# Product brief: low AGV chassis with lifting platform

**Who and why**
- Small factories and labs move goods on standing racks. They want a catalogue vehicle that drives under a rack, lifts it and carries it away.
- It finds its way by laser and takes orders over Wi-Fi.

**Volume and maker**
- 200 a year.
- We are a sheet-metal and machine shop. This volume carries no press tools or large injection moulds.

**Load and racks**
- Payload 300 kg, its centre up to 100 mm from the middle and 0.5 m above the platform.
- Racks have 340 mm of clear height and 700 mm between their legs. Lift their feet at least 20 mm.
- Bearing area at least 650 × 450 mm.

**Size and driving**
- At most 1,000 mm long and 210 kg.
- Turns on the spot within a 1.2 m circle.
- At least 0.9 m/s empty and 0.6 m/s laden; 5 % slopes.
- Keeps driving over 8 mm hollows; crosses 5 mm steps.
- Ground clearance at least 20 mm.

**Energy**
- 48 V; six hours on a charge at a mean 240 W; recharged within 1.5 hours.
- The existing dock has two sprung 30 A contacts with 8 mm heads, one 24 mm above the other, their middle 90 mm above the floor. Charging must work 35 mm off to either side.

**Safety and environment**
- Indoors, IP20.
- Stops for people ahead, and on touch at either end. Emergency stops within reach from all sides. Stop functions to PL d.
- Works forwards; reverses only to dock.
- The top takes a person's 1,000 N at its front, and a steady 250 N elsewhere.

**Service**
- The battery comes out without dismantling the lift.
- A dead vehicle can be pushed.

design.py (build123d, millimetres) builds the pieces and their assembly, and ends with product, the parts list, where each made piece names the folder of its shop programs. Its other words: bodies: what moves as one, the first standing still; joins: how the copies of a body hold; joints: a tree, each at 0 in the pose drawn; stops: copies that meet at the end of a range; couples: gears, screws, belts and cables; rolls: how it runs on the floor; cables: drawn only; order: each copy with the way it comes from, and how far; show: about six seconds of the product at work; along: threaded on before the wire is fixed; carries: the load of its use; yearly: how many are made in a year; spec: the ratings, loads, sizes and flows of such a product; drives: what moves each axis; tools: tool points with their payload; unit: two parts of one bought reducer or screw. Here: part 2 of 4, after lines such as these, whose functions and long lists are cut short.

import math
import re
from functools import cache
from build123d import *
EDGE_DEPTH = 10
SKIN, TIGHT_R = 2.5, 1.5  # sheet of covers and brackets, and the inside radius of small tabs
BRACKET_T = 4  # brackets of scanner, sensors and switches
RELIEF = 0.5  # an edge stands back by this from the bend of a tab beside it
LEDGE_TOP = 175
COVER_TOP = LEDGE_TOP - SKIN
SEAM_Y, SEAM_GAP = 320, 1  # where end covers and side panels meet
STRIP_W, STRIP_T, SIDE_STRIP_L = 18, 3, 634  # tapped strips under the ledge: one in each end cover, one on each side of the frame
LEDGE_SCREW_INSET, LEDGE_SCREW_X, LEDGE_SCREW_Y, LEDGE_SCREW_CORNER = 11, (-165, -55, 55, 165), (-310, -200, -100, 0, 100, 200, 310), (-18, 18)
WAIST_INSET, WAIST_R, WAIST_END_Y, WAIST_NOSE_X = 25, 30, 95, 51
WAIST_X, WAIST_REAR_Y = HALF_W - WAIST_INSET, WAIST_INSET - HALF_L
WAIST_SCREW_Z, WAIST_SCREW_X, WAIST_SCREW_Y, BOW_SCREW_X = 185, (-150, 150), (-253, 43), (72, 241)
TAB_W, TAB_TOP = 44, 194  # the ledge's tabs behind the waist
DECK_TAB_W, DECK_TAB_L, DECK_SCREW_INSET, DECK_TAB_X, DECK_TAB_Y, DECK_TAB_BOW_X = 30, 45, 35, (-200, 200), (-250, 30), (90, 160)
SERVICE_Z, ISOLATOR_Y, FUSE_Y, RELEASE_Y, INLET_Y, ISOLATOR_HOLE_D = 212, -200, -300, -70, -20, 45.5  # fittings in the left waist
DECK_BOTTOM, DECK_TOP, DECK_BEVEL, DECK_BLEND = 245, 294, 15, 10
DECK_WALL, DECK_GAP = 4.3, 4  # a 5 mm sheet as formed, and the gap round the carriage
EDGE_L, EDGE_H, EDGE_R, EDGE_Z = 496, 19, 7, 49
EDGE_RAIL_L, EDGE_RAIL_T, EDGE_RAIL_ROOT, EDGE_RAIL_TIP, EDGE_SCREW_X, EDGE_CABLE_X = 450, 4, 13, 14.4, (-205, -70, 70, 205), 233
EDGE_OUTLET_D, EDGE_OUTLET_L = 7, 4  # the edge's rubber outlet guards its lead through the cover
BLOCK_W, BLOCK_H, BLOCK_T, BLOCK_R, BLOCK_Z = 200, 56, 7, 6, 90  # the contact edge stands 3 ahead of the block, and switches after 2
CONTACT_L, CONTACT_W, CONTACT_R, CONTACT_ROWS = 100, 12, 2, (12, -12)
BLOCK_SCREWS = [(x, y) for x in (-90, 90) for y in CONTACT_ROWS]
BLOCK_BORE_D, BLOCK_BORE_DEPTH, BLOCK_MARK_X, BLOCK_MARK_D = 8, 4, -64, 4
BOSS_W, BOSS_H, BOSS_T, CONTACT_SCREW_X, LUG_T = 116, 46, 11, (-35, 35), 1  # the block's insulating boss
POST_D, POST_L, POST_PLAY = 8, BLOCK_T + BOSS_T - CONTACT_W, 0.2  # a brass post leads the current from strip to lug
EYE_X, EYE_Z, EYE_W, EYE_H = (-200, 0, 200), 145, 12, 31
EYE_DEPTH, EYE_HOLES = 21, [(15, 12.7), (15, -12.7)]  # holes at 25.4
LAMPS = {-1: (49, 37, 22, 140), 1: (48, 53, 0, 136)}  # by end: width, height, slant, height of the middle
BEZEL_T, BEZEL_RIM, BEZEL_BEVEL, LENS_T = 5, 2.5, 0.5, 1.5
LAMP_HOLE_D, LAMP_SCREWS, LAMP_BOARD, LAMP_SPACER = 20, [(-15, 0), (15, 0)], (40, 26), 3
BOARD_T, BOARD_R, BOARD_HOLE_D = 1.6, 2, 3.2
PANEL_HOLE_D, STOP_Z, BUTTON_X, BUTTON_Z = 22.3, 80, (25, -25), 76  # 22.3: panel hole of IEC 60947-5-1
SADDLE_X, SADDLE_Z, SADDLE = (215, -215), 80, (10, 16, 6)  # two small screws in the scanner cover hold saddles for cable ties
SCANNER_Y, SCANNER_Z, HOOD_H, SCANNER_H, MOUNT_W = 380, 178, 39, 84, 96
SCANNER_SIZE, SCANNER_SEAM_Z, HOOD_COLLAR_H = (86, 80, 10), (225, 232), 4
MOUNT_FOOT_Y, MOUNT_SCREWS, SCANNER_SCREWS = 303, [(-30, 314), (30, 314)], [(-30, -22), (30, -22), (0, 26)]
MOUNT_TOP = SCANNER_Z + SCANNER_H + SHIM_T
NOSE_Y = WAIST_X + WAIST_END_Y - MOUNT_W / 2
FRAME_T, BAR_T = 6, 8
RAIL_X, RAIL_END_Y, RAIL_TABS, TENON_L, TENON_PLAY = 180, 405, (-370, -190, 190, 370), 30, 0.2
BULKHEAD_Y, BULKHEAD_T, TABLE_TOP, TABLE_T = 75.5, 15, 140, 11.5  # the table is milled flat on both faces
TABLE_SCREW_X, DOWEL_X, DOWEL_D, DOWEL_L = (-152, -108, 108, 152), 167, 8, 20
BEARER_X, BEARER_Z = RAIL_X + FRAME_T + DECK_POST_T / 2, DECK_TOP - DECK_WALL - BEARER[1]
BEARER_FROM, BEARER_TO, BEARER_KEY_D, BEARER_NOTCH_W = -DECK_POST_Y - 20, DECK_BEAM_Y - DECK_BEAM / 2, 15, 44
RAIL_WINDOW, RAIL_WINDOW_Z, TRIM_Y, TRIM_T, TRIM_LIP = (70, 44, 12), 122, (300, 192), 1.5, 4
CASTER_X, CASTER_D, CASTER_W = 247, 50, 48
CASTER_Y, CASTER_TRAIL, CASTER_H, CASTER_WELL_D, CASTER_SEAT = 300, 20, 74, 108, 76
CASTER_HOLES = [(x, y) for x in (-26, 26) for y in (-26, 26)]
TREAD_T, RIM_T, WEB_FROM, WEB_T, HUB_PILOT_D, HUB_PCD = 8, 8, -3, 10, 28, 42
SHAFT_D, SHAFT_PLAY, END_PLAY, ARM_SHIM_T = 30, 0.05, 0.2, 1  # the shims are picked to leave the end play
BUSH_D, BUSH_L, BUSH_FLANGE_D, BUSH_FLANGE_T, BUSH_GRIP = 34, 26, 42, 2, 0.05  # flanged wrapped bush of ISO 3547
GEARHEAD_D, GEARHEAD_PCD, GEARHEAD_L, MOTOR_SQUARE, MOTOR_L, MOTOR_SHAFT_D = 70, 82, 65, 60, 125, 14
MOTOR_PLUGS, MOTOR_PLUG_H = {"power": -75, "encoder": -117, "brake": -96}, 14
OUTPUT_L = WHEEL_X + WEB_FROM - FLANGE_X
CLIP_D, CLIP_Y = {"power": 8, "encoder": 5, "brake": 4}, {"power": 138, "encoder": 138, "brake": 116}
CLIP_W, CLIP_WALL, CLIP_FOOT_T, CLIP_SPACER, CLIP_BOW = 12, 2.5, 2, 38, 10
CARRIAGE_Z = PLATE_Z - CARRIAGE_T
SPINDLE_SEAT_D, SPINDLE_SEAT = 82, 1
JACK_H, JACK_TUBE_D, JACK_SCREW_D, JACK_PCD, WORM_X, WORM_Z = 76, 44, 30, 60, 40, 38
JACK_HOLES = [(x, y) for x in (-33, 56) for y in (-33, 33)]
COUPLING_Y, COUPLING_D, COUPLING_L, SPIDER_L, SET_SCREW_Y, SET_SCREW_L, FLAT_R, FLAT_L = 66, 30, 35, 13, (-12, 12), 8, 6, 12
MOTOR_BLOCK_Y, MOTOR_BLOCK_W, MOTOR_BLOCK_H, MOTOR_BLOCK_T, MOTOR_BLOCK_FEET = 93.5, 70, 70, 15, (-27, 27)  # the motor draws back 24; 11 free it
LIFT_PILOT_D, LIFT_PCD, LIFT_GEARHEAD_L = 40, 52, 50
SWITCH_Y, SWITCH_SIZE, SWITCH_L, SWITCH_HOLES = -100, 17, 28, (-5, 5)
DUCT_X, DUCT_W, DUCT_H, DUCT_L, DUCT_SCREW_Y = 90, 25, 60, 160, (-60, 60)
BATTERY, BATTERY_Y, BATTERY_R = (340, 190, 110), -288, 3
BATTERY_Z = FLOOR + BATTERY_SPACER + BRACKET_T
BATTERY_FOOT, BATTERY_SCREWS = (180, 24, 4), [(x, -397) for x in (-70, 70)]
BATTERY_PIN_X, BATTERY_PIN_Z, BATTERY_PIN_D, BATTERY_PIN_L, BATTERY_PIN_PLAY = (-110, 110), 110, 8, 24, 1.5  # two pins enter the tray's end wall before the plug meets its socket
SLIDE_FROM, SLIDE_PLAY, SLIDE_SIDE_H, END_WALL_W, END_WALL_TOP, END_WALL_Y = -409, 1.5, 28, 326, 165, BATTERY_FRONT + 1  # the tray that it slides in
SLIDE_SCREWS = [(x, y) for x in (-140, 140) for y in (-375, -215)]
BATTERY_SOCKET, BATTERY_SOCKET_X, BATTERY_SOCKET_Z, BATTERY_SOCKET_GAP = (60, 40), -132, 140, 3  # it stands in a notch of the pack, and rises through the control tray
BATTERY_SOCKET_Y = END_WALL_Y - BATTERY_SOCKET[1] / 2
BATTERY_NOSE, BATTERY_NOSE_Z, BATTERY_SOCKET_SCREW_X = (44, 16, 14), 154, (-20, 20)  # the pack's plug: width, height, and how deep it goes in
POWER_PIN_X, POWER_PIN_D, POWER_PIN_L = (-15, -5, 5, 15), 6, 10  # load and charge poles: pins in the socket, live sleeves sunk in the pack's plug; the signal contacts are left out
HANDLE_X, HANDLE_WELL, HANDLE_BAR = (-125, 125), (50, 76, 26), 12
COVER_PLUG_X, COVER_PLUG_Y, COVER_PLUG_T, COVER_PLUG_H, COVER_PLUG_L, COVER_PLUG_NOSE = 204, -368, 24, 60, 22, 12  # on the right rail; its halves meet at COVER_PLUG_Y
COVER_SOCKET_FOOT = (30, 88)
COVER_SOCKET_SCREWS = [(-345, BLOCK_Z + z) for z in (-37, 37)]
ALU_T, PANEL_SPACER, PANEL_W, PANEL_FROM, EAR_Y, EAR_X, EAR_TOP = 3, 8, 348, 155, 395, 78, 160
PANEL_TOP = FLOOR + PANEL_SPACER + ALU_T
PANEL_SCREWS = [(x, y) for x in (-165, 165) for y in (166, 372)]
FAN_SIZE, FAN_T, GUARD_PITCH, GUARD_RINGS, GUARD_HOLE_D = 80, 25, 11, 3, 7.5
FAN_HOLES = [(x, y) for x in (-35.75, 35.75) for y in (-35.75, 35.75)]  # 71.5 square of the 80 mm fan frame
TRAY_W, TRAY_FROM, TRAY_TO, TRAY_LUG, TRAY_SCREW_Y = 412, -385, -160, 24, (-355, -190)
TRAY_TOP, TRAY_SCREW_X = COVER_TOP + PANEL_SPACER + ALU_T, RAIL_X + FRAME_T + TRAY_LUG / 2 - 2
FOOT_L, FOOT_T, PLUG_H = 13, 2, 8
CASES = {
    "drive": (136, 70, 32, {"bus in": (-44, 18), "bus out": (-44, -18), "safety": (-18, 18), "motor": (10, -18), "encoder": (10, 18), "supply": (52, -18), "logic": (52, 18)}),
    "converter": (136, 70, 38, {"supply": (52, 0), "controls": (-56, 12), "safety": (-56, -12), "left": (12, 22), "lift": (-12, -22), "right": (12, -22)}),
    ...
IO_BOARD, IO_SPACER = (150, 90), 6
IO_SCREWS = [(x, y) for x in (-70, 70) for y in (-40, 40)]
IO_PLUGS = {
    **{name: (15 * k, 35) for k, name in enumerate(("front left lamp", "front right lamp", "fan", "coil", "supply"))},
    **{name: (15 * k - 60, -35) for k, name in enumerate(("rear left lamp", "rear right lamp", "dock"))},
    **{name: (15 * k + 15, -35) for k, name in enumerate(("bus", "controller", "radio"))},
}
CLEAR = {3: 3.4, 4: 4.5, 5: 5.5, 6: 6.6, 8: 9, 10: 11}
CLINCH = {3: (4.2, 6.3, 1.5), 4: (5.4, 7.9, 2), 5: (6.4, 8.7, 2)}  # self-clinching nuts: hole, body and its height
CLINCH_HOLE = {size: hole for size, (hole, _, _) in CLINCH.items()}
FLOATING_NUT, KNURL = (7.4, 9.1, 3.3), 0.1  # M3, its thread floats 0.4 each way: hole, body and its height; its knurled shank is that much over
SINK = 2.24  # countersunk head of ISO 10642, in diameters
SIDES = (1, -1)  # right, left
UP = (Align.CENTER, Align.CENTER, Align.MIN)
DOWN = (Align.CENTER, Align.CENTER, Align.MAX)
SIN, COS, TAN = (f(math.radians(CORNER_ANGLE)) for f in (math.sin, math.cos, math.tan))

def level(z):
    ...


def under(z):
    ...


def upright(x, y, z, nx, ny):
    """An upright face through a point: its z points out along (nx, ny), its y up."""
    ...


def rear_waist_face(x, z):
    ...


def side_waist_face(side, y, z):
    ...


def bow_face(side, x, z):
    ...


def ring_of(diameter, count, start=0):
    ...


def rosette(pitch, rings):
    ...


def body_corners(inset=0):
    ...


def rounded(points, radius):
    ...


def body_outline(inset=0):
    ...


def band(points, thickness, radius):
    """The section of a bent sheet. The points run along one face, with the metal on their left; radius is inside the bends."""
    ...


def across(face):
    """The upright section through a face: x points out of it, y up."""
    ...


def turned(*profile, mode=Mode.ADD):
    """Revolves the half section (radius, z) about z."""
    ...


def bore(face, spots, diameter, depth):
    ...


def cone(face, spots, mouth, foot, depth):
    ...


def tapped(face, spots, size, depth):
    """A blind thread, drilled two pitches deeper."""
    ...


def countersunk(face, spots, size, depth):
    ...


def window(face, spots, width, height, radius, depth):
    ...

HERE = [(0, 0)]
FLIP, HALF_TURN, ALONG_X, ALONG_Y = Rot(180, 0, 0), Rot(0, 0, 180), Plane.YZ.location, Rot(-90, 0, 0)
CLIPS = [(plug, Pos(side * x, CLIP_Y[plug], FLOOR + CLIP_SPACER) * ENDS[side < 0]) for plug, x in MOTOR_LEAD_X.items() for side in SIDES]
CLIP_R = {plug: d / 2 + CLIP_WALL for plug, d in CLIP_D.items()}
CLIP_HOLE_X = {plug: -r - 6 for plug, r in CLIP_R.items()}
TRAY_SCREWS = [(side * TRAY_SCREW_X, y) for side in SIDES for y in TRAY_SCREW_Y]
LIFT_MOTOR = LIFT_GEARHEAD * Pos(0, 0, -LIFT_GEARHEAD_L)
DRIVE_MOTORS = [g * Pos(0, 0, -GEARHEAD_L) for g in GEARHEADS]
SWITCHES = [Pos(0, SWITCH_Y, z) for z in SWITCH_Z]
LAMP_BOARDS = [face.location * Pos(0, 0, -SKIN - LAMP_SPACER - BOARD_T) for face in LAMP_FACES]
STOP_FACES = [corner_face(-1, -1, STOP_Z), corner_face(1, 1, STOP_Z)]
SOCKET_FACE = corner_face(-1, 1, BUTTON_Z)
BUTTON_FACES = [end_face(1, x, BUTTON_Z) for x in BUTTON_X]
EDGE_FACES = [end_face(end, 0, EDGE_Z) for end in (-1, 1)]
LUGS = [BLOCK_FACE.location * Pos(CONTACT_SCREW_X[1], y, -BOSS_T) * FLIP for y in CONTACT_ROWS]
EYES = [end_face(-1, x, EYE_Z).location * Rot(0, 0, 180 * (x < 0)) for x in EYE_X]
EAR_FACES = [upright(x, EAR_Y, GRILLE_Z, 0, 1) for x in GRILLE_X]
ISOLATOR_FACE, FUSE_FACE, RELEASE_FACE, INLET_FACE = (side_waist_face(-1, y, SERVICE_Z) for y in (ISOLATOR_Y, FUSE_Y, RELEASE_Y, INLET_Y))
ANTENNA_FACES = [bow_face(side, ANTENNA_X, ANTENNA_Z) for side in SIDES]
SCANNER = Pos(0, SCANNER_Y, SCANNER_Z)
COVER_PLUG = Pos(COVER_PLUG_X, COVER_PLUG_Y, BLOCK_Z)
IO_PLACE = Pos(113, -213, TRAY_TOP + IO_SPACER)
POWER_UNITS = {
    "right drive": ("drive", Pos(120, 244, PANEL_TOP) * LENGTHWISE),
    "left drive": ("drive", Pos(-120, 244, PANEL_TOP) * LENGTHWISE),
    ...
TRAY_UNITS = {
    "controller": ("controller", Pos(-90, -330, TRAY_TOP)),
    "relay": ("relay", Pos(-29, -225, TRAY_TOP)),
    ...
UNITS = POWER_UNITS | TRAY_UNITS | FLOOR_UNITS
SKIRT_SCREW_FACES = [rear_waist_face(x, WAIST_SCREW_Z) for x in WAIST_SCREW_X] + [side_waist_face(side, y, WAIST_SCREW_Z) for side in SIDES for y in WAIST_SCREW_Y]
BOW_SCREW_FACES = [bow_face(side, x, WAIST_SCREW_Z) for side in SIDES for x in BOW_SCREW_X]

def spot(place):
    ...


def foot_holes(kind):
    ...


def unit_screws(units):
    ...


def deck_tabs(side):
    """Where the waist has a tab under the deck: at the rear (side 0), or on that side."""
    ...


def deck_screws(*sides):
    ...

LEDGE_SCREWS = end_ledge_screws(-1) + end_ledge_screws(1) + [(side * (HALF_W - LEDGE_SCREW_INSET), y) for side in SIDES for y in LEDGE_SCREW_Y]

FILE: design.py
def make_side_strip():
    with BuildPart() as part:
        Box(STRIP_W, SIDE_STRIP_L, STRIP_T, align=(Align.MAX, Align.CENTER, Align.MAX))
        bore(level(0), [(SKIN - LEDGE_SCREW_INSET, y) for y in LEDGE_SCREW_Y], 3, STRIP_T)
    return part.part


def make_ledge():
    inset = SKIN - TIGHT_R - RELIEF
    (x1, y1), (x0, y0) = body_corners(WAIST_INSET + inset)[:2]
    bow, nose = WAIST_X + WAIST_END_Y - inset * math.sqrt(2), MOUNT_W / 2 + 1
    half = [(x0, -y0), (x1, -y1), (x1, bow - x1), (nose, bow - nose), (nose, NOSE_Y + 1)]
    tab = band([(-SKIN, TAB_TOP - WAIST_SCREW_Z), (-SKIN, LEDGE_TOP - WAIST_SCREW_Z), (5, LEDGE_TOP - WAIST_SCREW_Z)][::-1], SKIN, TIGHT_R)
    with BuildPart() as part:
        with BuildSketch(level(COVER_TOP)) as plan:
            Polygon(*half, *[(-x, y) for x, y in half[::-1]], align=None)
            fillet(plan.vertices().group_by(Axis.Y)[0], WAIST_R - inset)
            fillet([v for v in plan.vertices() if abs(v.Y - (bow - x1)) < 0.01], WAIST_R)
        extrude(level(COVER_TOP) * body_outline(), SKIN)
        extrude(plan.sketch, SKIN, mode=Mode.SUBTRACT)
        for faces, size in ((SKIRT_SCREW_FACES, 3), (BOW_SCREW_FACES, 5)):
            for face in faces:
                extrude(across(face) * tab, TAB_W / 2, both=True)
                bore(face.offset(-SKIN), HERE, CLINCH_HOLE[size], SKIN)
        countersunk(level(LEDGE_TOP), LEDGE_SCREWS, 3, SKIN)
    return part.part


def waist_wall(points, radius, side):
    """A wall of the waist, with its tabs under the deck."""
    z0, z1 = LEDGE_TOP + TIGHT_R, DECK_TOP - DECK_WALL - 2 * SKIN - RELIEF
    tab = band([(0, -15), (0, 0), (-DECK_TAB_L, 0)], SKIN, SKIN)
    with BuildPart() as part:
        extrude(level(z0) * band(points, SKIN, radius), z1 - z0, dir=(0, 0, 1))
        for face in deck_tabs(side):
            extrude(across(face) * tab, DECK_TAB_W / 2, both=True)
        bore(level(DECK_TOP - DECK_WALL), deck_screws(side), CLINCH_HOLE[4], SKIN)
    return part.part


def make_rear_waist():
    with BuildPart() as part:
        add(waist_wall(body_corners(WAIST_INSET)[4:], WAIST_R - SKIN, 0))
        for x in WAIST_SCREW_X:
            countersunk(rear_waist_face(x, WAIST_SCREW_Z), HERE, 3, SKIN)
    return part.part


def make_right_waist():
    start = body_corners(WAIST_INSET)[-1][1] + SKIN * SIN + SEAM_GAP
    with BuildPart() as part:
        add(waist_wall([(WAIST_X, start), (WAIST_X, WAIST_END_Y), (WAIST_NOSE_X, WAIST_X + WAIST_END_Y - WAIST_NOSE_X)], SKIN, 1))
        for y in WAIST_SCREW_Y:
            countersunk(side_waist_face(1, y, WAIST_SCREW_Z), HERE, 3, SKIN)
        for x in BOW_SCREW_X:
            bore(bow_face(1, x, WAIST_SCREW_Z), HERE, CLEAR[5], SKIN)
        bore(ANTENNA_FACES[0], HERE, CLEAR[6], SKIN)
        window(bow_face(1, BEARER_X + SKIN * math.sqrt(0.5) / 2, DECK_TOP), HERE, BEARER_NOTCH_W, 2 * (DECK_TOP - BEARER_Z + 2), 2, SKIN)
    return part.part


def make_left_waist():
    with BuildPart() as part:
        add(mirror(make_right_waist(), Plane.YZ, mode=Mode.PRIVATE))
        for face, diameter in ((ISOLATOR_FACE, ISOLATOR_HOLE_D), (FUSE_FACE, PANEL_HOLE_D), (RELEASE_FACE, PANEL_HOLE_D), (INLET_FACE, PANEL_HOLE_D)):
            bore(face, HERE, diameter, SKIN)
    return part.part


def make_scanner_mount():
    with BuildPart() as part:
        extrude(Plane.YZ * band([(MOUNT_FOOT_Y, COVER_TOP), (NOSE_Y, COVER_TOP), (NOSE_Y, MOUNT_TOP), (SCANNER_Y + 40, MOUNT_TOP)], BRACKET_T, BRACKET_T), MOUNT_W / 2, both=True)
        bore(level(COVER_TOP + BRACKET_T), MOUNT_SCREWS, CLEAR[5], BRACKET_T)
        bore(level(MOUNT_TOP + BRACKET_T), [(x, SCANNER_Y + y) for x, y in SCANNER_SCREWS], CLEAR[5], BRACKET_T)
        window(upright(0, NOSE_Y, SCANNER_Z + HOOD_H + 20, 0, 1), HERE, 50, 20, 8, BRACKET_T)  # for the scanner's plugs
    return part.part


# ---------------------------------------------------------------- fittings


def make_charging_block():
    face, rows = level(BLOCK_T), [(0, y) for y in CONTACT_ROWS]
    with BuildPart() as part:
        with BuildSketch():
            RectangleRounded(BLOCK_W, BLOCK_H, BLOCK_R)
        extrude(amount=BLOCK_T)
        chamfer(part.edges().group_by(Axis.Z)[-1], 1)
        with BuildSketch():
            RectangleRounded(BOSS_W, BOSS_H, 5)
        extrude(amount=-BOSS_T)
        window(face, rows, CONTACT_L + 0.2, CONTACT_W + 0.2, CONTACT_R + 0.1, CONTACT_W)
        for x, diameter in zip(CONTACT_SCREW_X, (CLEAR[5], POST_D + POST_PLAY)):
            bore(face, [(x, y) for y in CONTACT_ROWS], diameter, BLOCK_T + BOSS_T)
        bore(face, BLOCK_SCREWS, CLEAR[4], BLOCK_T)
        bore(face, BLOCK_SCREWS, BLOCK_BORE_D, BLOCK_BORE_DEPTH)
        bore(face, [(BLOCK_MARK_X, y) for y in CONTACT_ROWS], BLOCK_MARK_D, BLOCK_BORE_DEPTH)
    return part.part


def make_contact():
    with BuildPart() as part:
        with BuildSketch():
            RectangleRounded(CONTACT_L, CONTACT_W, CONTACT_R)
        extrude(amount=-CONTACT_W)
        tapped(under(-CONTACT_W), [(x, 0) for x in CONTACT_SCREW_X], 5, 7)
    return part.part


EDGE_RAIL_SECTION = [(-EDGE_RAIL_ROOT / 2, 0), (EDGE_RAIL_ROOT / 2, 0), (EDGE_RAIL_TIP / 2, EDGE_RAIL_T), (-EDGE_RAIL_TIP / 2, EDGE_RAIL_T)]


def make_edge_rail():  # a dovetail that the contact edge snaps over
    with BuildPart() as part:
        with BuildSketch(Plane.YZ):
            Polygon(*EDGE_RAIL_SECTION, align=None)
        extrude(amount=EDGE_RAIL_L / 2, both=True)
        countersunk(level(EDGE_RAIL_T), [(x, 0) for x in EDGE_SCREW_X], 4, EDGE_RAIL_T)
    return part.part


def make_eye_bracket():
    with BuildPart() as part:
        with Locations((EYE_W / 2, 0, -SKIN)):
            Box(BRACKET_T, EYE_H + 8, EYE_DEPTH - SKIN, align=(Align.MIN, Align.CENTER, Align.MAX))
        bore(Plane.YZ.offset(EYE_W / 2 + BRACKET_T), [(y, -depth) for depth, y in EYE_HOLES], 3, BRACKET_T)
    return part.part


def lamp_outline(side, end, inset=0):
    width, height, slant = LAMPS[end][:3]
    lean = side * slant / height
    x, y = width / 2 - inset * math.hypot(1, lean), height / 2 - inset
    return rounded([(-x + lean * y, -y), (x + lean * y, -y), (x - lean * y, y), (-x - lean * y, y)], 1.6)


def bezel(side, end):
    with BuildPart() as part:
        extrude(lamp_outline(side, end), BEZEL_T)
        chamfer(part.edges().group_by(Axis.Z)[-1], BEZEL_BEVEL)
        extrude(level(BEZEL_T) * lamp_outline(side, end, BEZEL_RIM), -LENS_T, mode=Mode.SUBTRACT)
        bore(level(BEZEL_T), HERE, LAMP_HOLE_D, BEZEL_T)
        bore(level(BEZEL_T), LAMP_SCREWS, 3, BEZEL_T)
    return part.part


def make_right_bezel():
    return bezel(1, -1)


def make_left_bezel():
    with BuildPart() as part:
        add(mirror(make_right_bezel(), Plane.YZ, mode=Mode.PRIVATE))
    return part.part


def make_front_bezel():
    return bezel(1, 1)


def lens(end):
    with BuildPart() as part:
        extrude(lamp_outline(1, end, BEZEL_RIM + 0.2), LENS_T / 2, both=True)
    return part.part


def make_slanted_lens():
    return lens(-1)


def make_front_lens():
    return lens(1)


# ---------------------------------------------------------------- carriers of the electrics


def board(size, holes):
    with BuildPart() as part:
        with BuildSketch():
            RectangleRounded(*size, BOARD_R)
        extrude(amount=BOARD_T)
        bore(level(BOARD_T), holes, BOARD_HOLE_D, BOARD_T)
    return part.part


def make_lamp_board():
    return board(LAMP_BOARD, LAMP_SCREWS)


def make_io_board():
    return board(IO_BOARD, IO_SCREWS)


def make_battery_tray():
    x, z, bend = BATTERY[0] / 2 + SLIDE_PLAY + BRACKET_T, BATTERY_Z - BRACKET_T, END_WALL_Y - BRACKET_T - RELIEF
    wall, floor = upright(0, END_WALL_Y + BRACKET_T, 0, 0, 1), level(BATTERY_Z)
    with BuildPart() as part:
        channel = band([(-x, z + SLIDE_SIDE_H), (-x, z), (x, z), (x, z + SLIDE_SIDE_H)], BRACKET_T, BRACKET_T)
        extrude(Plane.XZ.offset(-bend) * channel, bend - SLIDE_FROM, dir=(0, -1, 0))
        extrude(Plane.YZ * band([(BATTERY_Y, z), (END_WALL_Y + BRACKET_T, z), (END_WALL_Y + BRACKET_T, END_WALL_TOP)], BRACKET_T, BRACKET_T), END_WALL_W / 2, both=True)
        bore(wall, [(u, BATTERY_PIN_Z) for u in BATTERY_PIN_X], BATTERY_PIN_D + BATTERY_PIN_PLAY, BRACKET_T)
        bore(wall, [(u - BATTERY_SOCKET_X, BATTERY_NOSE_Z) for u in BATTERY_SOCKET_SCREW_X], CLEAR[4], BRACKET_T)
        countersunk(floor, SLIDE_SCREWS, 4, BRACKET_T)
        bore(floor, BATTERY_SCREWS, CLINCH_HOLE[5], BRACKET_T)
    return part.part


def make_power_panel():
    z = PANEL_TOP - ALU_T
    with BuildPart() as part:
        extrude(Plane.YZ * band([(PANEL_FROM, z), (EAR_Y, z), (EAR_Y, EAR_TOP)], ALU_T, ALU_T), PANEL_W / 2, both=True)
        with Locations((0, EAR_Y, z)):
            Box(2 * EAR_X, 4 * ALU_T + 2 * RELIEF, EAR_TOP, align=UP, mode=Mode.SUBTRACT)  # leaves two ears, for fan and speaker
        for face in EAR_FACES:
            bore(face, rosette(GUARD_PITCH, GUARD_RINGS), GUARD_HOLE_D, ALU_T)  # keeps fingers out of the fan
            bore(face, FAN_HOLES, CLINCH_HOLE[4], ALU_T)
        bore(level(PANEL_TOP), PANEL_SCREWS, CLEAR[5], ALU_T)
        bore(level(PANEL_TOP), unit_screws(POWER_UNITS), CLINCH_HOLE[4], ALU_T)
    return part.part


def make_control_tray():
    top = level(TRAY_TOP)
    with BuildPart() as part:
        with BuildSketch(top):
            with Locations((0, (TRAY_FROM + TRAY_TO) / 2)):
                RectangleRounded(TRAY_W, TRAY_TO - TRAY_FROM, 8)
        extrude(amount=-ALU_T)
        window(top, [(BATTERY_SOCKET_X, BATTERY_SOCKET_Y)], *(size + 2 * BATTERY_SOCKET_GAP for size in BATTERY_SOCKET), 5, ALU_T)
        bore(top, unit_screws(TRAY_UNITS), CLINCH_HOLE[4], ALU_T)
        bore(top, [spot(IO_PLACE * Pos(*hole)) for hole in IO_SCREWS], CLINCH_HOLE[3], ALU_T)
        bore(top, TRAY_SCREWS, CLEAR[5], ALU_T)
    return part.part


# ---------------------------------------------------------------- bought: fasteners and bearings


def sleeve(inside, outside, length):
    with BuildPart() as part:
        Cylinder(outside / 2, length, align=UP)
        bore(level(length), HERE, inside, length)
    return part.part


def hex_socket(z, flats, depth):
    with BuildSketch(level(z)) as socket:
        RegularPolygon(flats / 2, 6, major_radius=False)
    extrude(socket.sketch, -depth, mode=Mode.SUBTRACT)


def screw_tip(d, length):
    return [(0, -length), (0.4 * d, -length), (d / 2, 0.1 * d - length)]


@cache
def cap_screw(d, length):
    head, flats = {3: (5.5, 2.5), 4: (7, 3), 5: (8.5, 4), 6: (10, 5), 8: (13, 6), 10: (16, 8)}[d]
    with BuildPart() as part:
        turned(*screw_tip(d, length), (d / 2, 0), (head / 2, 0), (head / 2, 0.9 * d), (0.45 * head, d), (0, d))
        hex_socket(d, flats, 0.55 * d)
    return part.part


@cache
def sunk_screw(d, length):
    with BuildPart() as part:
        turned(*screw_tip(d, length), (d / 2, (1 - SINK) * d / 2), (SINK * d / 2, 0), (0, 0))
        hex_socket(0, {3: 2, 4: 2.5, 6: 4, 8: 5, 10: 6}[d], 0.44 * d)
    return part.part


@cache
def button_screw(d, length):
    r, h = 0.95 * d, 0.55 * d
    with BuildPart() as part:
        turned(*screw_tip(d, length), (d / 2, 0), (r, 0), (r, 0.15 * h), (0.9 * r, 0.4 * h), (0.45 * r, h), (0, h))
        hex_socket(h, {3: 2, 4: 2.5, 5: 3}[d], 0.6 * h)
    return part.part


def make_set_screw():
    with BuildPart() as part:
        turned(*screw_tip(4, SET_SCREW_L), (2, 0), (0, 0))
        hex_socket(0, 2, 2.5)
    return part.part


def make_dowel():
    r = DOWEL_D / 2
    with BuildPart() as part:
        turned((0, 0), (r - 0.6, 0), (r, 0.6), (r, DOWEL_L - 0.6), (r - 0.6, DOWEL_L), (0, DOWEL_L))
    return part.part


def nut(thread, flats, height):
    with BuildPart() as part:
        with BuildSketch():
            RegularPolygon(flats / 2, 6, major_radius=False)
            Circle(thread / 2, mode=Mode.SUBTRACT)
        extrude(amount=height)
    return part.part


@cache
def clinch_nut(size, floating=False):
    hole, body, height = FLOATING_NUT if floating else CLINCH[size]
    shank = hole + KNURL * floating
    with BuildPart() as part:
        turned((size / 2, -0.9), (shank / 2, -0.9), (shank / 2, 0), (body / 2, 0), (body / 2, height), (size / 2, height))
    return part.part


def make_bush():
    r, R, length = SHAFT_D / 2, (BUSH_D + BUSH_GRIP) / 2, BUSH_L - BUSH_FLANGE_T
    with BuildPart() as part:
        turned((r, -length), (R - 0.4, -length), (R, 0.8 - length), (R, 0), (BUSH_FLANGE_D / 2, 0), (BUSH_FLANGE_D / 2, BUSH_FLANGE_T), (r + 0.4, BUSH_FLANGE_T), (r, BUSH_FLANGE_T - 0.4))
    return part.part


# ---------------------------------------------------------------- bought: gearmotors, jack and casters


def motor_section():
    with BuildSketch() as section:
        Rectangle(MOTOR_SQUARE, MOTOR_SQUARE)
        chamfer(section.vertices(), 6)
    return section.sketch


def make_motor():
    """Stator, brake and encoder cap behind the flange, with the plugs toward +x."""
    with BuildPart() as part:
        extrude(motor_section(), -100)
        Cylinder(MOTOR_SQUARE / 2 - 2, MOTOR_L, align=DOWN)
        for z in MOTOR_PLUGS.values():
            with Locations((MOTOR_SQUARE / 2 + MOTOR_PLUG_H, 0, z)):
                Box(MOTOR_PLUG_H + 4, 16, 16, align=(Align.MAX, Align.CENTER, Align.CENTER))
        shaft = MOTOR_SHAFT_D / 2 + 0.05
        turned((0, 0), (shaft, 0), (shaft, -12), (16.5, -12), (16.5, -66), (shaft, -66), (shaft, -82), (22, -82), (22, -88), (shaft, -88), (shaft, -106), (17, -106), (17, -119), (0, -119), mode=Mode.SUBTRACT)
    return part.part


def make_rotor():
    """Shaft, magnets, brake disc and encoder disc; its nose drives the gearhead's sun."""
    r = MOTOR_SHAFT_D / 2
    with BuildPart() as part:
        turned((0, 36), (r, 36), (r, -13), (16, -13), (16, -65), (r, -65), (r, -83), (21, -83), (21, -87), (r, -87), (r, -111), (15, -111), (15, -113), (0, -113))
    return part.part


def make_wheel_gearhead():
    r = (GEARHEAD_D - SHAFT_PLAY) / 2
    with BuildPart() as part:
        turned((0, 35), (r - 1, 35), (r, 34), (r, 0), (47, 0), (47, -10), (r, -10), (r, -40), (0, -40))
        extrude(level(-40) * motor_section(), 40 - GEARHEAD_L)
        turned((0, 35), (28.1, 35), (28.1, 31), (31, 31), (31, 3), (27, 3), (27, -36), (7.5, -36), (7.5, -GEARHEAD_L), (0, -GEARHEAD_L), mode=Mode.SUBTRACT)
        bore(level(0), ring_of(GEARHEAD_PCD, 6), 5, 10)
    return part.part


def make_wheel_output():
    """Planet carrier and output flange, with the wheel's pilot."""
    pilot = (HUB_PILOT_D - SHAFT_PLAY) / 2
    with BuildPart() as part:
        turned((0, OUTPUT_L + 6), (pilot - 0.5, OUTPUT_L + 6), (pilot, OUTPUT_L + 5.5), (pilot, OUTPUT_L), (28, OUTPUT_L), (28, 31.1), (19.97, 31.1), (19.97, 2.9), (26, 2.9), (26, -35), (7.5, -35), (7.5, -28), (0, -28))
        bore(level(OUTPUT_L), ring_of(HUB_PCD, 6), 6, 7.5)
    return part.part


def make_lift_gearhead():
    r = (LIFT_PILOT_D - SHAFT_PLAY) / 2
    with BuildPart() as part:
        turned((0, 4), (r - 0.5, 4), (r, 3.5), (r, 0), (31, 0), (31, -30), (0, -30))
        extrude(level(-30) * motor_section(), 30 - LIFT_GEARHEAD_L)
        turned((0, 4), (7.05, 4), (7.05, -5), (21, -5), (21, -28), (7.5, -28), (7.5, -LIFT_GEARHEAD_L), (0, -LIFT_GEARHEAD_L), mode=Mode.SUBTRACT)
        bore(level(0), ring_of(LIFT_PCD, 4, 45), 5, 12)
    return part.part


def make_lift_output():
    r, tip = MOTOR_SHAFT_D / 2, MOTOR_BLOCK_Y + MOTOR_BLOCK_T / 2 - COUPLING_Y - SPIDER_L / 2
    with BuildPart() as part:
        turned((0, tip), (r - 0.5, tip), (r, tip - 0.5), (r, -5.2), (20, -5.2), (20, -27), (7.5, -27), (7.5, -13), (0, -13))
        with Locations((0, -FLAT_R, tip)):
            Box(20, 5, FLAT_L, align=(Align.CENTER, Align.MAX, Align.MAX), mode=Mode.SUBTRACT)
    return part.part


def make_coupling():
    r, R, h = MOTOR_SHAFT_D / 2 + 0.01, COUPLING_D / 2, COUPLING_L / 2
    with BuildPart() as part:
        turned((r, 0.5 - h), (r + 0.5, -h), (R, -h), (R, -SPIDER_L / 2), (R - 1, -SPIDER_L / 2), (R - 1, SPIDER_L / 2), (R, SPIDER_L / 2), (R, h), (r + 0.5, h), (r, h - 0.5))
        bore(Plane.XZ.offset(R), [(0, y) for y in SET_SCREW_Y], 4, R)
    return part.part


def make_jack_housing():
    tube, screw = (JACK_TUBE_D - SHAFT_PLAY) / 2, JACK_SCREW_D / 2 + 0.2
    with BuildPart() as part:
        with BuildSketch():
            with Locations((11.5, 0)):
                RectangleRounded(113, 90, 8)
        extrude(amount=JACK_H)
        turned((0, -66), (tube - 2, -66), (tube - 2, -14), (tube, -10), (tube, 0), (26, 0), (26, JACK_H + 10), (0, JACK_H + 10))
        turned((0, -62), (17, -62), (17, 12), (31.5, 12), (31.5, 64), (screw, 64), (screw, JACK_H + 10), (0, JACK_H + 10), mode=Mode.SUBTRACT)
        bore(upright(WORM_X, 26, WORM_Z, 0, 1), HERE, 21, 52)
        bore(upright(WORM_X, 45, WORM_Z, 0, 1), HERE, MOTOR_SHAFT_D + 0.1, 86)
        bore(under(0), JACK_HOLES, 8, 16)
    return part.part


def make_jack_worm():
    r, tip = MOTOR_SHAFT_D / 2, COUPLING_Y - SPIDER_L / 2
    with BuildPart() as part:
        turned((0, -40), (r, -40), (r, -25.8), (9.5, -25.8), (9.5, 25.8), (r, 25.8), (r, tip - 0.5), (r - 0.5, tip), (0, tip))
        with Locations((0, -FLAT_R, tip)):
            Box(20, 5, FLAT_L, align=(Align.CENTER, Align.MAX, Align.MAX), mode=Mode.SUBTRACT)
    return part.part


def make_jack_wheel():
    """The bronze worm wheel, which is the screw's nut."""
    r = JACK_SCREW_D / 2 + 0.1
    with BuildPart() as part:
        turned((r, 13), (19.95, 13), (19.95, 25.05), (30, 25.05), (30, 50.95), (19.95, 50.95), (19.95, 63), (r, 63))
    return part.part


def make_jack_screw():  # Tr30x6, drawn at its major diameter
    r, low = JACK_SCREW_D / 2, TABLE_TOP - 56 - CARRIAGE_Z - SPINDLE_SEAT
    with BuildPart() as part:
        turned((0, low), (r, low), (r, -30), (20, -30), (20, -12), (40, -12), (40, 0), (0, 0))
        bore(level(0), ring_of(JACK_PCD, 4, 45), 8, 12)
    return part.part


def make_caster_plate():
    with BuildPart() as part:
        with BuildSketch():
            RectangleRounded(70, 70, 8)
        extrude(amount=-8)
        turned((0, -8), (28, -8), (28, -12), (7, -12), (7, -17), (11, -17), (11, -20), (0, -20))
        bore(level(0), CASTER_HOLES, 8, 8)
    return part.part

def make_caster_fork():
    axle, cheek = CASTER_D / 2 - CASTER_H, CASTER_W / 2 + 1
    with BuildPart() as part:
        with BuildSketch(Plane.YZ):
            Polygon((-CASTER_TRAIL - 9, axle + 2), (-CASTER_TRAIL + 7, axle - 6), (16, -24), (16, -16), (-22, -16), align=None)
            with Locations((-CASTER_TRAIL, axle)):
                Circle(10)
        extrude(amount=cheek + 3, both=True)
        with Locations((0, 0, -20.5)):
            Box(2 * cheek, 100, 60, align=DOWN, mode=Mode.SUBTRACT)
        turned((0, -12.1), (28, -12.1), (28, -17), (0, -17))
        turned((0, -12), (7.05, -12), (7.05, -16.9), (11.5, -16.9), (11.5, -21), (0, -21), mode=Mode.SUBTRACT)
        with Locations(Pos(0, -CASTER_TRAIL, axle) * ALONG_X):
            Cylinder(5, 2 * cheek + 20)
        for side in SIDES:
            with BuildSketch(upright(side * (cheek + 3), -CASTER_TRAIL, axle, side, 0)):
                RegularPolygon(8, 6, major_radius=False)
            extrude(amount=5)
    return part.part


def make_caster_wheels():
    R, h = CASTER_D / 2, CASTER_W / 2
    half = [(5.05, h + 0.8), (10, h + 0.8), (10, h), (R - 2, h), (R, h - 2), (R, 5), (R - 2, 3), (10, 3)]
    with BuildPart() as part:
        turned(*half, *[(r, -z) for r, z in half[::-1]])
    return part.part


# ---------------------------------------------------------------- bought: sensors, switches and electrics


def make_contact_edge():
    with BuildPart() as part:
        Box(EDGE_L, EDGE_H, EDGE_DEPTH, align=UP)
        fillet(part.edges().filter_by(Axis.X).group_by(Axis.Z)[-1], EDGE_R)
        with BuildSketch(Plane.YZ):
            Polygon(*EDGE_RAIL_SECTION, align=None)
        extrude(amount=EDGE_RAIL_L / 2 + 0.5, both=True, mode=Mode.SUBTRACT)
        with Locations((EDGE_CABLE_X, 0)):
            Cylinder(EDGE_OUTLET_D / 2 - 0.1, EDGE_OUTLET_L, align=DOWN)
    return part.part


def make_scanner():
    """It hangs head down, with its sockets toward -y."""
    with BuildPart() as part:
        with BuildSketch(level(HOOD_H)):
            RectangleRounded(*SCANNER_SIZE)
        extrude(amount=SCANNER_H - HOOD_H)
        chamfer(part.edges().group_by(Axis.Z)[0], 3)
        with BuildSketch(*[level(z - SCANNER_Z) for z in SCANNER_SEAM_Z]):
            Rectangle(MOUNT_W, MOUNT_W)
            RectangleRounded(*(size - 1.6 for size in SCANNER_SIZE), mode=Mode.SUBTRACT)
        extrude(amount=1, mode=Mode.SUBTRACT)
        with Locations(upright(0, -40, HOOD_H + 20, 0, -1)), Locations((-14, 0), (14, 0)):
            Cylinder(7, 6, align=UP)
        bore(level(SCANNER_H), SCANNER_SCREWS, 5, 9)
    return part.part


def make_scanner_hood():
    with BuildPart() as part:
        turned((0, 0), (34, 0), (35.5, 1.5), (31.5, HOOD_H - HOOD_COLLAR_H), (34, HOOD_H - HOOD_COLLAR_H), (34, HOOD_H), (0, HOOD_H))
    return part.part


def make_eye():
    with BuildPart() as part:
        with Locations((0, 0, -1)):
            Box(EYE_W, EYE_H, EYE_DEPTH - 1, align=DOWN)
        window(level(-1), HERE, 7, 17, 1, 1)
        bore(Plane.YZ.offset(EYE_W / 2), [(y, -depth) for depth, y in EYE_HOLES], 3.2, EYE_W)
    return part.part


def make_eye_lens():
    with BuildPart() as part:
        with BuildSketch(level(-2)):
            RectangleRounded(7, 17, 1)
        extrude(amount=1.5)
    return part.part


PANEL_DEPTH = 38  # of buttons and socket behind the cover's face
SOCKET_POLES = {"plus": (-4, 2), "minus": (4, 2), "pilot": (0, -4.5)}
RELEASE_POLES = {"in": (-4.5, 4.5), "reserve": (-4.5, -4.5), "right": (4.5, 4.5), "left": (4.5, -4.5), "interlock": (0, 0), "inlet": (-7.5, 0)}
FUSE_DEPTH, FUSE_POLES = 60, {"in": (0, -5), "out": (0, 5)}
ISOLATOR_DEPTH, ISOLATOR_POLES = 50, {"in": (-12, 7), "out": (12, -7), "charge": (-12, -7), "socket": (12, 7)}


def panel_barrel(depth=PANEL_DEPTH):
    return [(0, -depth), (10, -depth), (10, -14), (11, -14), (11, 0)]


def make_stop_switch():
    with BuildPart() as part:
        turned(*panel_barrel(), (14, 0), (14, 3), (9, 4), (9, 7), (0, 7))
    return part.part


def make_stop_knob():
    with BuildPart() as part:
        turned((0, 7), (14.5, 7), (14.5, 20), (0, 20))
        fillet(part.edges().group_by(Axis.Z)[-1], 3)
    return part.part


def make_button():
    with BuildPart() as part:
        turned(*panel_barrel(), (13.5, 0), (13.5, 1.5), (12, 3), (9.5, 3), (9.5, 1.5), (8.5, 1.5), (8.5, 3.5), (0, 3.5))
    return part.part


def make_socket():
    with BuildPart() as part:
        turned(*panel_barrel(), (14, 0), (14, 3), (13, 4), (9, 4), (9, -8), (7.5, -8), (7.5, 2), (0, 2))
        bore(level(2), SOCKET_POLES.values(), 3.6, 12)  # its live contacts are sleeves, sunk in the insulator
    return part.part


def make_release_switch():
    with BuildPart() as part:
        turned(*panel_barrel(), (13.5, 0), (13.5, 1.5), (12, 3), (0, 3))
        window(level(3), HERE, 2.4, 9, 0.5, 16)
    return part.part


def make_brake_inlet():  # its mouth is too narrow for the charging plug
    with BuildPart() as part:
        turned(*panel_barrel(), (14, 0), (14, 3), (13, 4), (6, 4), (6, -8), (0, -8))
        bore(level(-8), [(-3, 0), (3, 0)], 3, 12)
    return part.part


def make_fuse():
    with BuildPart() as part:
        turned(*panel_barrel(FUSE_DEPTH), (14, 0), (14, 2), (10, 2), (10, 3), (0, 3))
        window(level(3), HERE, 14, 2, 0.5, 2)
    return part.part


def make_isolator():  # its handle lies in a cup
    with BuildPart() as part:
        turned((0, -ISOLATOR_DEPTH), (21, -ISOLATOR_DEPTH), (21, -16), (22.5, -16), (22.5, 0), (26, 0), (26, 2), (25, 3), (20, 3), (19, -12), (0, -12))
        with BuildSketch(level(-12)):
            SlotOverall(32, 7, rotation=90)
        extrude(amount=14)
    return part.part


def make_saddle():
    with BuildPart() as part:
        Box(*SADDLE, align=DOWN)
        bore(level(0), HERE, 3, SADDLE[2])
        window(upright(SADDLE[0] / 2, 0, -SADDLE[2] / 2, 1, 0), [(-5, 0), (5, 0)], 3.5, 1.6, 0.3, SADDLE[0])
    return part.part


def make_antenna():
    with BuildPart() as part:
        turned((0, -10), (3, -10), (3, 0), (6, 0), (6, 12), (5, 14), (4, 58), (2, 60), (0, 60))
    return part.part


def make_lug():
    with BuildPart() as part:
        with BuildSketch():
            Circle(5.5)
            Rectangle(12, 8, align=(Align.MIN, Align.CENTER))
        extrude(amount=LUG_T)
        with Locations(Pos(10, 0, 4.3) * ALONG_X):
            Cylinder(4, 14, align=UP)
        bore(level(LUG_T), HERE, 5.3, LUG_T)
    return part.part


def make_lift_switch():
    with BuildPart() as part:
        Box(SWITCH_SIZE, SWITCH_L, SWITCH_SIZE)
        bore(upright(SWITCH_SIZE / 2, 0, 0, 1, 0), [(0, h) for h in SWITCH_HOLES], 3.2, SWITCH_SIZE)
    return part.part


def make_duct():
    with BuildPart() as part:
        extrude(Plane.XZ * band([(-DUCT_W / 2, DUCT_H), (-DUCT_W / 2, 0), (DUCT_W / 2, 0), (DUCT_W / 2, DUCT_H)], 1.5, 0.5), DUCT_L / 2, both=True)
        with Locations((0, 0, 10)), GridLocations(0, 20, 1, DUCT_L // 20 - 1):
            Box(DUCT_W, 8, DUCT_H, align=UP, mode=Mode.SUBTRACT)
        bore(level(1.5), [(0, y) for y in DUCT_SCREW_Y], CLEAR[4], 1.5)
    return part.part


def cable_clip(plug):
    r, hole = CLIP_R[plug], CLIP_HOLE_X[plug]
    with BuildPart() as part:
        with BuildSketch(Plane.XZ):
            with Locations((0, r)):
                Circle(r)
            Rectangle(5.5 - hole, CLIP_FOOT_T, align=(Align.MAX, Align.MIN))
            with Locations((0, r)):
                Circle(CLIP_D[plug] / 2, mode=Mode.SUBTRACT)
        extrude(amount=CLIP_W / 2, both=True)
        bore(level(CLIP_FOOT_T), [(hole, 0)], CLEAR[5], CLIP_FOOT_T)
    return part.part


def make_edge_trim():
    width, height, radius = RAIL_WINDOW
    with BuildPart() as part:
        with BuildSketch():
            RectangleRounded(width + 2 * TRIM_LIP, height + 2 * TRIM_LIP, radius + TRIM_LIP)
            RectangleRounded(width - 2 * TRIM_T, height - 2 * TRIM_T, radius - TRIM_T, mode=Mode.SUBTRACT)
        extrude(amount=FRAME_T / 2 + TRIM_T, both=True)
        with BuildSketch():
            Rectangle(2 * width, 2 * height)
            RectangleRounded(*RAIL_WINDOW, mode=Mode.SUBTRACT)
        extrude(amount=FRAME_T / 2, both=True, mode=Mode.SUBTRACT)
    return part.part


BATTERY_PLUGS = {"plus": (-20, -12), "minus": (-20, 12), "charge": (20, -12), "socket": (20, 12), "bus": (0, -12), "switch": (0, 12), "reserve": (-10, 0)}
BATTERY_PLUG_Z = TRAY_TOP + 4
POWER_PIN_Y = END_WALL_Y - BATTERY_SOCKET[1] + BATTERY_NOSE[2]
COVER_PLUG_POLES = {"plus": CONTACT_ROWS[0], "minus": CONTACT_ROWS[1], "eye": 24, "edge": -24}
COVER_SOCKET_POLES = {"plus": (6, 5), "minus": (6, 17), "eye": (-6, 5), "edge": (-6, 17)}


def make_battery():
    front, back = BATTERY[1] / 2, upright(0, -BATTERY[1] / 2, BATTERY[2] / 2, 0, -1)
    notch = Vector(BATTERY_SOCKET_X + BATTERY_SOCKET[0] / 2, END_WALL_Y - BATTERY_SOCKET[1] - BATTERY_Y, BATTERY_SOCKET_Z - BATTERY_Z) + Vector(1, -1, -1) * BATTERY_SOCKET_GAP
    with BuildPart() as part:
        Box(*BATTERY, align=UP)
        fillet(part.edges(), BATTERY_R)
        with Locations(notch):
            Box(*BATTERY, align=(Align.MAX, Align.MIN, Align.MIN), mode=Mode.SUBTRACT)
        with BuildSketch(upright(BATTERY_SOCKET_X, notch.Y, BATTERY_NOSE_Z - BATTERY_Z, 0, 1)):
            RectangleRounded(*BATTERY_NOSE[:2], 3)
        extrude(amount=BATTERY_SOCKET_GAP + BATTERY_NOSE[2])
        chamfer(part.edges(Select.LAST).group_by(Axis.Y)[-1], 2)
        bore(upright(BATTERY_SOCKET_X, POWER_PIN_Y - BATTERY_Y, BATTERY_NOSE_Z - BATTERY_Z, 0, 1), [(x, 0) for x in POWER_PIN_X], POWER_PIN_D, POWER_PIN_L + 1)
        with Locations(upright(0, front, BATTERY_PIN_Z - BATTERY_Z, 0, 1)), Locations(*[(x, 0) for x in BATTERY_PIN_X]):
            Cylinder(BATTERY_PIN_D / 2, BATTERY_PIN_L, align=UP)
        chamfer(part.edges().group_by(Axis.Y)[-1], 2.5)
        with Locations((0, BATTERY_R - front)):
            Box(BATTERY_FOOT[0], BATTERY_FOOT[1] + BATTERY_R, BATTERY_FOOT[2], align=(Align.CENTER, Align.MAX, Align.MIN))
        bore(level(BATTERY_FOOT[2]), [(x, y - BATTERY_Y) for x, y in BATTERY_SCREWS], CLEAR[6], BATTERY_FOOT[2])
        for face, spots in ((level(BATTERY[2]), [(x, 0) for x in HANDLE_X]), (back, HERE)):  # two handles to carry it, one to pull it out
            window(face, spots, *HANDLE_WELL[:2], 6, HANDLE_WELL[2])
            with Locations(face), Locations(*spots):
                Box(HANDLE_BAR, HANDLE_WELL[1], HANDLE_BAR / 2, align=DOWN)
    return part.part


def make_battery_socket():  # its contacts float, and follow the pack's plug
    height, z = BATTERY_PLUG_Z - BATTERY_SOCKET_Z, BATTERY_NOSE_Z - BATTERY_SOCKET_Z
    with BuildPart() as part:
        with BuildSketch():
            RectangleRounded(*BATTERY_SOCKET, 3)
        extrude(amount=height)
        window(upright(0, -BATTERY_SOCKET[1] / 2, z, 0, -1), HERE, BATTERY_NOSE[0] + 0.4, BATTERY_NOSE[1] + 0.4, 3, BATTERY_NOSE[2])
        bore(upright(0, POWER_PIN_Y - BATTERY_SOCKET_Y, z, 0, -1), [(x, 0) for x in POWER_PIN_X], POWER_PIN_D, POWER_PIN_L)
        bore(upright(0, BATTERY_SOCKET[1] / 2, z, 0, 1), [(x, 0) for x in BATTERY_SOCKET_SCREW_X], 4, 10)
        with Locations((0, 0, height)), Locations(*BATTERY_PLUGS.values()):
            Cylinder(6, PLUG_H, align=UP)
    return part.part


def make_power_pin():
    with BuildPart() as part:
        Cylinder(POWER_PIN_D / 2, 2 * POWER_PIN_L)
        chamfer(part.edges().group_by(Axis.Z)[0], 1.5)
    return part.part


def cover_plug_nose(play=0):
    with BuildSketch(upright(0, 0, 0, 0, 1)) as nose:
        RectangleRounded(COVER_PLUG_T - 6 + play, COVER_PLUG_H - 6 + play, 2)
        with Locations((COVER_PLUG_T / 2, COVER_PLUG_H / 2)):
            Rectangle(12 - play, 12 - play, rotation=45, mode=Mode.SUBTRACT)  # one corner is cut off, as its key
    return nose.sketch


def make_cover_plug():  # its latch is left out
    with BuildPart() as part:
        Box(COVER_PLUG_T, COVER_PLUG_L, COVER_PLUG_H, align=(Align.CENTER, Align.MAX, Align.CENTER))
        fillet(part.edges().filter_by(Axis.Y), 3)
        extrude(cover_plug_nose(), COVER_PLUG_NOSE)
    return part.part


def make_cover_socket():
    rail = RAIL_X + FRAME_T - COVER_PLUG_X
    with BuildPart() as part:
        Box(COVER_PLUG_T, COVER_PLUG_L, COVER_PLUG_H, align=(Align.CENTER, Align.MIN, Align.CENTER))
        with Locations((rail, 0, 0)):
            Box(-COVER_PLUG_T / 2 - rail, *COVER_SOCKET_FOOT, align=(Align.MIN, Align.MIN, Align.CENTER))
        extrude(cover_plug_nose(0.2), COVER_PLUG_NOSE, mode=Mode.SUBTRACT)
        bore(Plane.YZ.offset(-COVER_PLUG_T / 2), [(y - COVER_PLUG_Y, z - BLOCK_Z) for y, z in COVER_SOCKET_SCREWS], CLEAR[4], COVER_PLUG_T)
    return part.part


def case(kind, radius=2, fins=0):
    """A bought unit's case on its foot plate, with its plugs on top."""
    length, width, height, plugs = CASES[kind]
    with BuildPart() as part:
        with BuildSketch():
            RectangleRounded(length + 2 * FOOT_L, width, 3)
        extrude(amount=FOOT_T)
        with BuildSketch():
            RectangleRounded(length, width, radius)
        extrude(amount=height)
        with Locations((0, 0, height)), Locations(*plugs.values()):
            Box(9, 9, PLUG_H, align=UP)
        if fins:
            with Locations((0, 0, FOOT_T + 3)), GridLocations(length / (fins + 1), width, fins, 2):
                Box(5, 8, height, align=UP, mode=Mode.SUBTRACT)
        bore(level(FOOT_T), foot_holes(kind), CLEAR[4], FOOT_T)
    return part.part


def make_fan():
    with BuildPart() as part:
        with BuildSketch():
            RectangleRounded(FAN_SIZE, FAN_SIZE, 4)
            Circle(FAN_SIZE / 2 - 2, mode=Mode.SUBTRACT)
        extrude(amount=FAN_T)
        Cylinder(16, FAN_T - 2, align=UP)
        with PolarLocations(26, 4, 45):
            Box(27, 3, 3, align=UP)
        with Locations((0, 0, 13)), PolarLocations(25, 7):
            Box(22, 18, 1.2, rotation=(40, 0, 0))
        bore(level(FAN_T), FAN_HOLES, CLEAR[4], FAN_T)
    return part.part


def make_speaker():
    with BuildPart() as part:
        with BuildSketch():
            RectangleRounded(FAN_SIZE, FAN_SIZE, 4)
        extrude(amount=FAN_T)
        cone(level(FAN_T), HERE, 70, 22, 14)
        bore(level(FAN_T), FAN_HOLES, CLEAR[4], FAN_T)
    return part.part


# ---------------------------------------------------------------- harness


def lead(place, at, way=(0, 0, 1), body="frame"):
    """Where a cable leaves a piece, and which way."""
    start = (place * Pos(*at)).position
    return body, start, ((place * Pos(*at) * Pos(*way)).position - start).normalized()


INWARD = (0, 0, -1)
LEADS = {
    **{f"{name} {plug}": lead(place, (*at, CASES[kind][2] + PLUG_H)) for name, (kind, place) in UNITS.items() for plug, at in CASES[kind][3].items()},
    **{f"io {plug}": lead(IO_PLACE, (*at, BOARD_T)) for plug, at in IO_PLUGS.items()},
    **{f"battery {plug}": lead(Pos(BATTERY_SOCKET_X, BATTERY_SOCKET_Y, BATTERY_PLUG_Z), (*at, PLUG_H)) for plug, at in BATTERY_PLUGS.items()},
    **{f"cover plug {pole}": lead(COVER_PLUG, (0, -COVER_PLUG_L, z), (0, -1, 0)) for pole, z in COVER_PLUG_POLES.items()},
    **{f"cover socket {pole}": lead(COVER_PLUG, (*at, COVER_PLUG_H / 2)) for pole, at in COVER_SOCKET_POLES.items()},
    **{
        f"{name} motor {plug}": lead(place, (MOTOR_SQUARE / 2 + MOTOR_PLUG_H, 0, z), (1, 0, 0), body)
        for name, place, body in (("right", DRIVE_MOTORS[0], "right arm"), ("left", DRIVE_MOTORS[1], "left arm"), ("lift", LIFT_MOTOR, "frame"))
        for plug, z in MOTOR_PLUGS.items()
    },
    **{f"{hand} motor {plug} clip": lead(Pos(place.position), (0, CLIP_W / 2, CLIP_R[plug]), (0, 1, 0)) for hand, (plug, place) in zip(len(CLIP_D) * ("right", "left"), CLIPS)},
    **{f"{name} lamp": lead(place, (0, 0, 0), INWARD) for name, place in zip(("rear right", "rear left", "front right", "front left"), LAMP_BOARDS)},
    **{name: lead(face.location, (0, 0, -PANEL_DEPTH), INWARD) for name, face in zip(("rear stop", "front stop", "power", "reset", "brake inlet"), (*STOP_FACES, *BUTTON_FACES, INLET_FACE))},
    **{
        f"{name} {pole}": lead(face.location, (*at, -depth), INWARD)
        for name, face, depth, poles in (("socket", SOCKET_FACE, PANEL_DEPTH, SOCKET_POLES), ("release", RELEASE_FACE, PANEL_DEPTH, RELEASE_POLES), ("fuse", FUSE_FACE, FUSE_DEPTH, FUSE_POLES), ("isolator", ISOLATOR_FACE, ISOLATOR_DEPTH, ISOLATOR_POLES))
        for pole, at in poles.items()
    },
    **{f"{name} edge": lead(face.location, (EDGE_CABLE_X, 0, -EDGE_OUTLET_L), INWARD) for name, face in zip(("rear", "front"), EDGE_FACES)},
    **{f"{name} eye": lead(place, (0, 0, -EYE_DEPTH), INWARD) for name, place in zip(("left", "middle", "right"), EYES)},
    **{f"{name} contact": lead(place, (24, 0, 4.3), (1, 0, 0)) for name, place in zip(("plus", "minus"), LUGS)},
    **{f"{name} switch": lead(place, (0, -SWITCH_L / 2, 0), (0, -1, 0)) for name, place in zip(("lower", "upper"), SWITCHES)},
    **{f"{name} antenna": lead(face.location, (0, 0, -10), INWARD) for name, face in zip(("right", "left"), ANTENNA_FACES)},
    **{f"scanner {name}": lead(SCANNER, (x, -46, HOOD_H + 20), (0, -1, 0)) for name, x in (("lan", -14), ("field", 14))},
    **{name: lead(face.location, (side * FAN_SIZE / 2, 24, 8), (side, 0, 0)) for name, face, side in zip(("fan", "speaker"), EAR_FACES, SIDES)},
}
BEND = 4  # a cable's bend radius, in diameters
STUB = 9  # a lead that stands askew runs straight for this and a bend radius


def cable(d, colour, start, end, legs):
    """A cable from one lead to another, bent round each corner. A leg runs along the axes named: to the place given, or until it is in line with the far end."""
    (body0, a, way0), (body1, b, way1) = LEADS[start], LEADS[end]
    points = [[body0, a, way0]]
    if body0 != "frame":  # from a swing arm it hangs in a bow as far as its clip
        plug, a = a, LEADS[f"{start} clip"][1]
        mouth = a - way0 * CLIP_W
        points += [["frame", point, way0] for point in ((plug + mouth) / 2 - Vector(math.copysign(CLIP_BOW, a.X), 0), mouth, a)]
    near, far = ([at] + [at + way * (STUB + BEND * d)] * (max(map(abs, way)) < 0.999) for at, way in ((a, way0), (b, way1)))
    for leg in legs.split():
        corner = list(near[-1])
        for axis, to in re.findall(r"([xyz])(-?\d*)", leg):
            k = "xyz".index(axis)
            corner[k] = int(to) if to else list(far[-1])[k]
        near.append(Vector(corner))
    line = near + far[::-1]
    for before, corner, after in zip(line, line[1:], line[2:]):
        come, go = (corner - before).normalized(), (after - corner).normalized()
        reach = BEND * d * math.tan(math.radians(come.get_angle(go)) / 2)
        for point, way in ((corner - come * reach, come), (corner + go * reach, go)):
            if min((point - points[-1][1]).length, (point - b).length) > 2:
                points.append(["frame", point, way])
    points.append([body1, b, -way1])
    return {"d": d, "finish": f"{colour} plastic", "through": [[body, [round(v, 2) for v in point], [round(v, 3) for v in way]] for body, point, way in points]}


HARNESS = [
    # 48 V
    (6, "red", "battery plus", "fuse in", "z256 x-201y z"),
    (6, "red", "fuse out", "isolator in", "x-201 yz"),
    (6, "red", "isolator out", "distributor plus", "x-192 z258 y-153 z198 x y165 z108 y"),
    (6, "black", "battery minus", "distributor minus", "z237 x-96y-174 z189 y156 z135 x-174 y x"),
    (6, "red", "distributor out", "drive contactor a", "z120 xy"),
    (6, "red", "drive contactor b", "distributor back", "z120 xy"),
    (6, "orange", "distributor right", "right drive supply", "z108 xy"),
    (6, "orange", "distributor left", "left drive supply", "z108 xy"),
    (6, "orange", "distributor lift", "lift drive supply", "z108 xy"),
    (5, "orange", "distributor converter", "converter supply", "z110 xy"),
    (6, "orange", "distributor chopper", "chopper supply", "z126 x174 y x"),
    (3, "black", "power", "battery switch", "y372 z159 y306 x-57 y96 x-96 y-138 x z210 y"),
    # Charging
    (6, "red", "plus contact", "cover plug plus", "x"),
    (6, "red", "cover socket plus", "charge contactor a", "z132 x219z165 z264 xy"),
    (6, "red", "charge contactor b", "isolator charge", "z282 x-201 y z"),
    (6, "black", "minus contact", "cover plug minus", "x"),
    (6, "black", "cover socket minus", "battery charge", "z132 x219z165 z264 y-276 x y"),
    (6, "red", "socket plus", "isolator socket", "z129 y300 x-168 y159 x-90 z192 y z282 x-204 z"),
    (6, "black", "socket minus", "battery socket", "x-192 z168 y273 z114 x-84 y156 z189 y-162 x-24 z270 xy"),
    (6, "red", "charge contactor sense", "sense fuse in", "z260 y"),
    (3, "grey", "sense fuse out", "io dock", "z240 xy"),
    (3, "grey", "charge contactor coil", "io coil", "z258 x189 y x"),
    # Motors, encoders and brakes
    (8, "orange", "right motor power", "right drive motor", "y176 z131x y"),
    (5, "green", "right motor encoder", "right drive encoder", "y164 z104x y"),
    (8, "orange", "left motor power", "left drive motor", "y176 z143x y"),
    (5, "green", "left motor encoder", "left drive encoder", "y164 z110x y"),
    (8, "orange", "lift motor power", "lift drive motor", "x-36 z116y x"),
    (5, "green", "lift motor encoder", "lift drive encoder", "x-26 z104y x"),
    (4, "brown", "right motor brake", "release right", "y156 z135 x-45 z171 x-84 y-84 x-159 y-120 z y"),
    (4, "brown", "left motor brake", "release left", "y156 z147 x-42 y87 x-90 y-153 x-174 y z"),
    (4, "brown", "lift motor brake", "relay lift brake", "x-27 y153 x-84 y-87 x-120 z213 x-84 y z249 x"),
    (4, "brown", "relay wheel brakes", "release in", "z246 y-168 z282 x-210 y z"),
    (3, "blue", "battery reserve", "release reserve", "z243 x-183 y z"),
    (3, "blue", "brake inlet", "release inlet", "x-230 y"),
    # 24 V
    (4, "blue", "converter right", "right drive logic", "z108 y x"),
    (4, "blue", "converter left", "left drive logic", "z118 xy"),
    (4, "blue", "converter lift", "lift drive logic", "z109 xy"),
    (4, "blue", "converter controls", "io supply", "z159 y90 x-87 y-141 x117 z210 x y"),
    (4, "blue", "converter safety", "relay supply", "z153 y93 x-84 y-150 z192 y-216 z246 x y"),
    (4, "blue", "io controller", "controller supply", "z282 x y"),
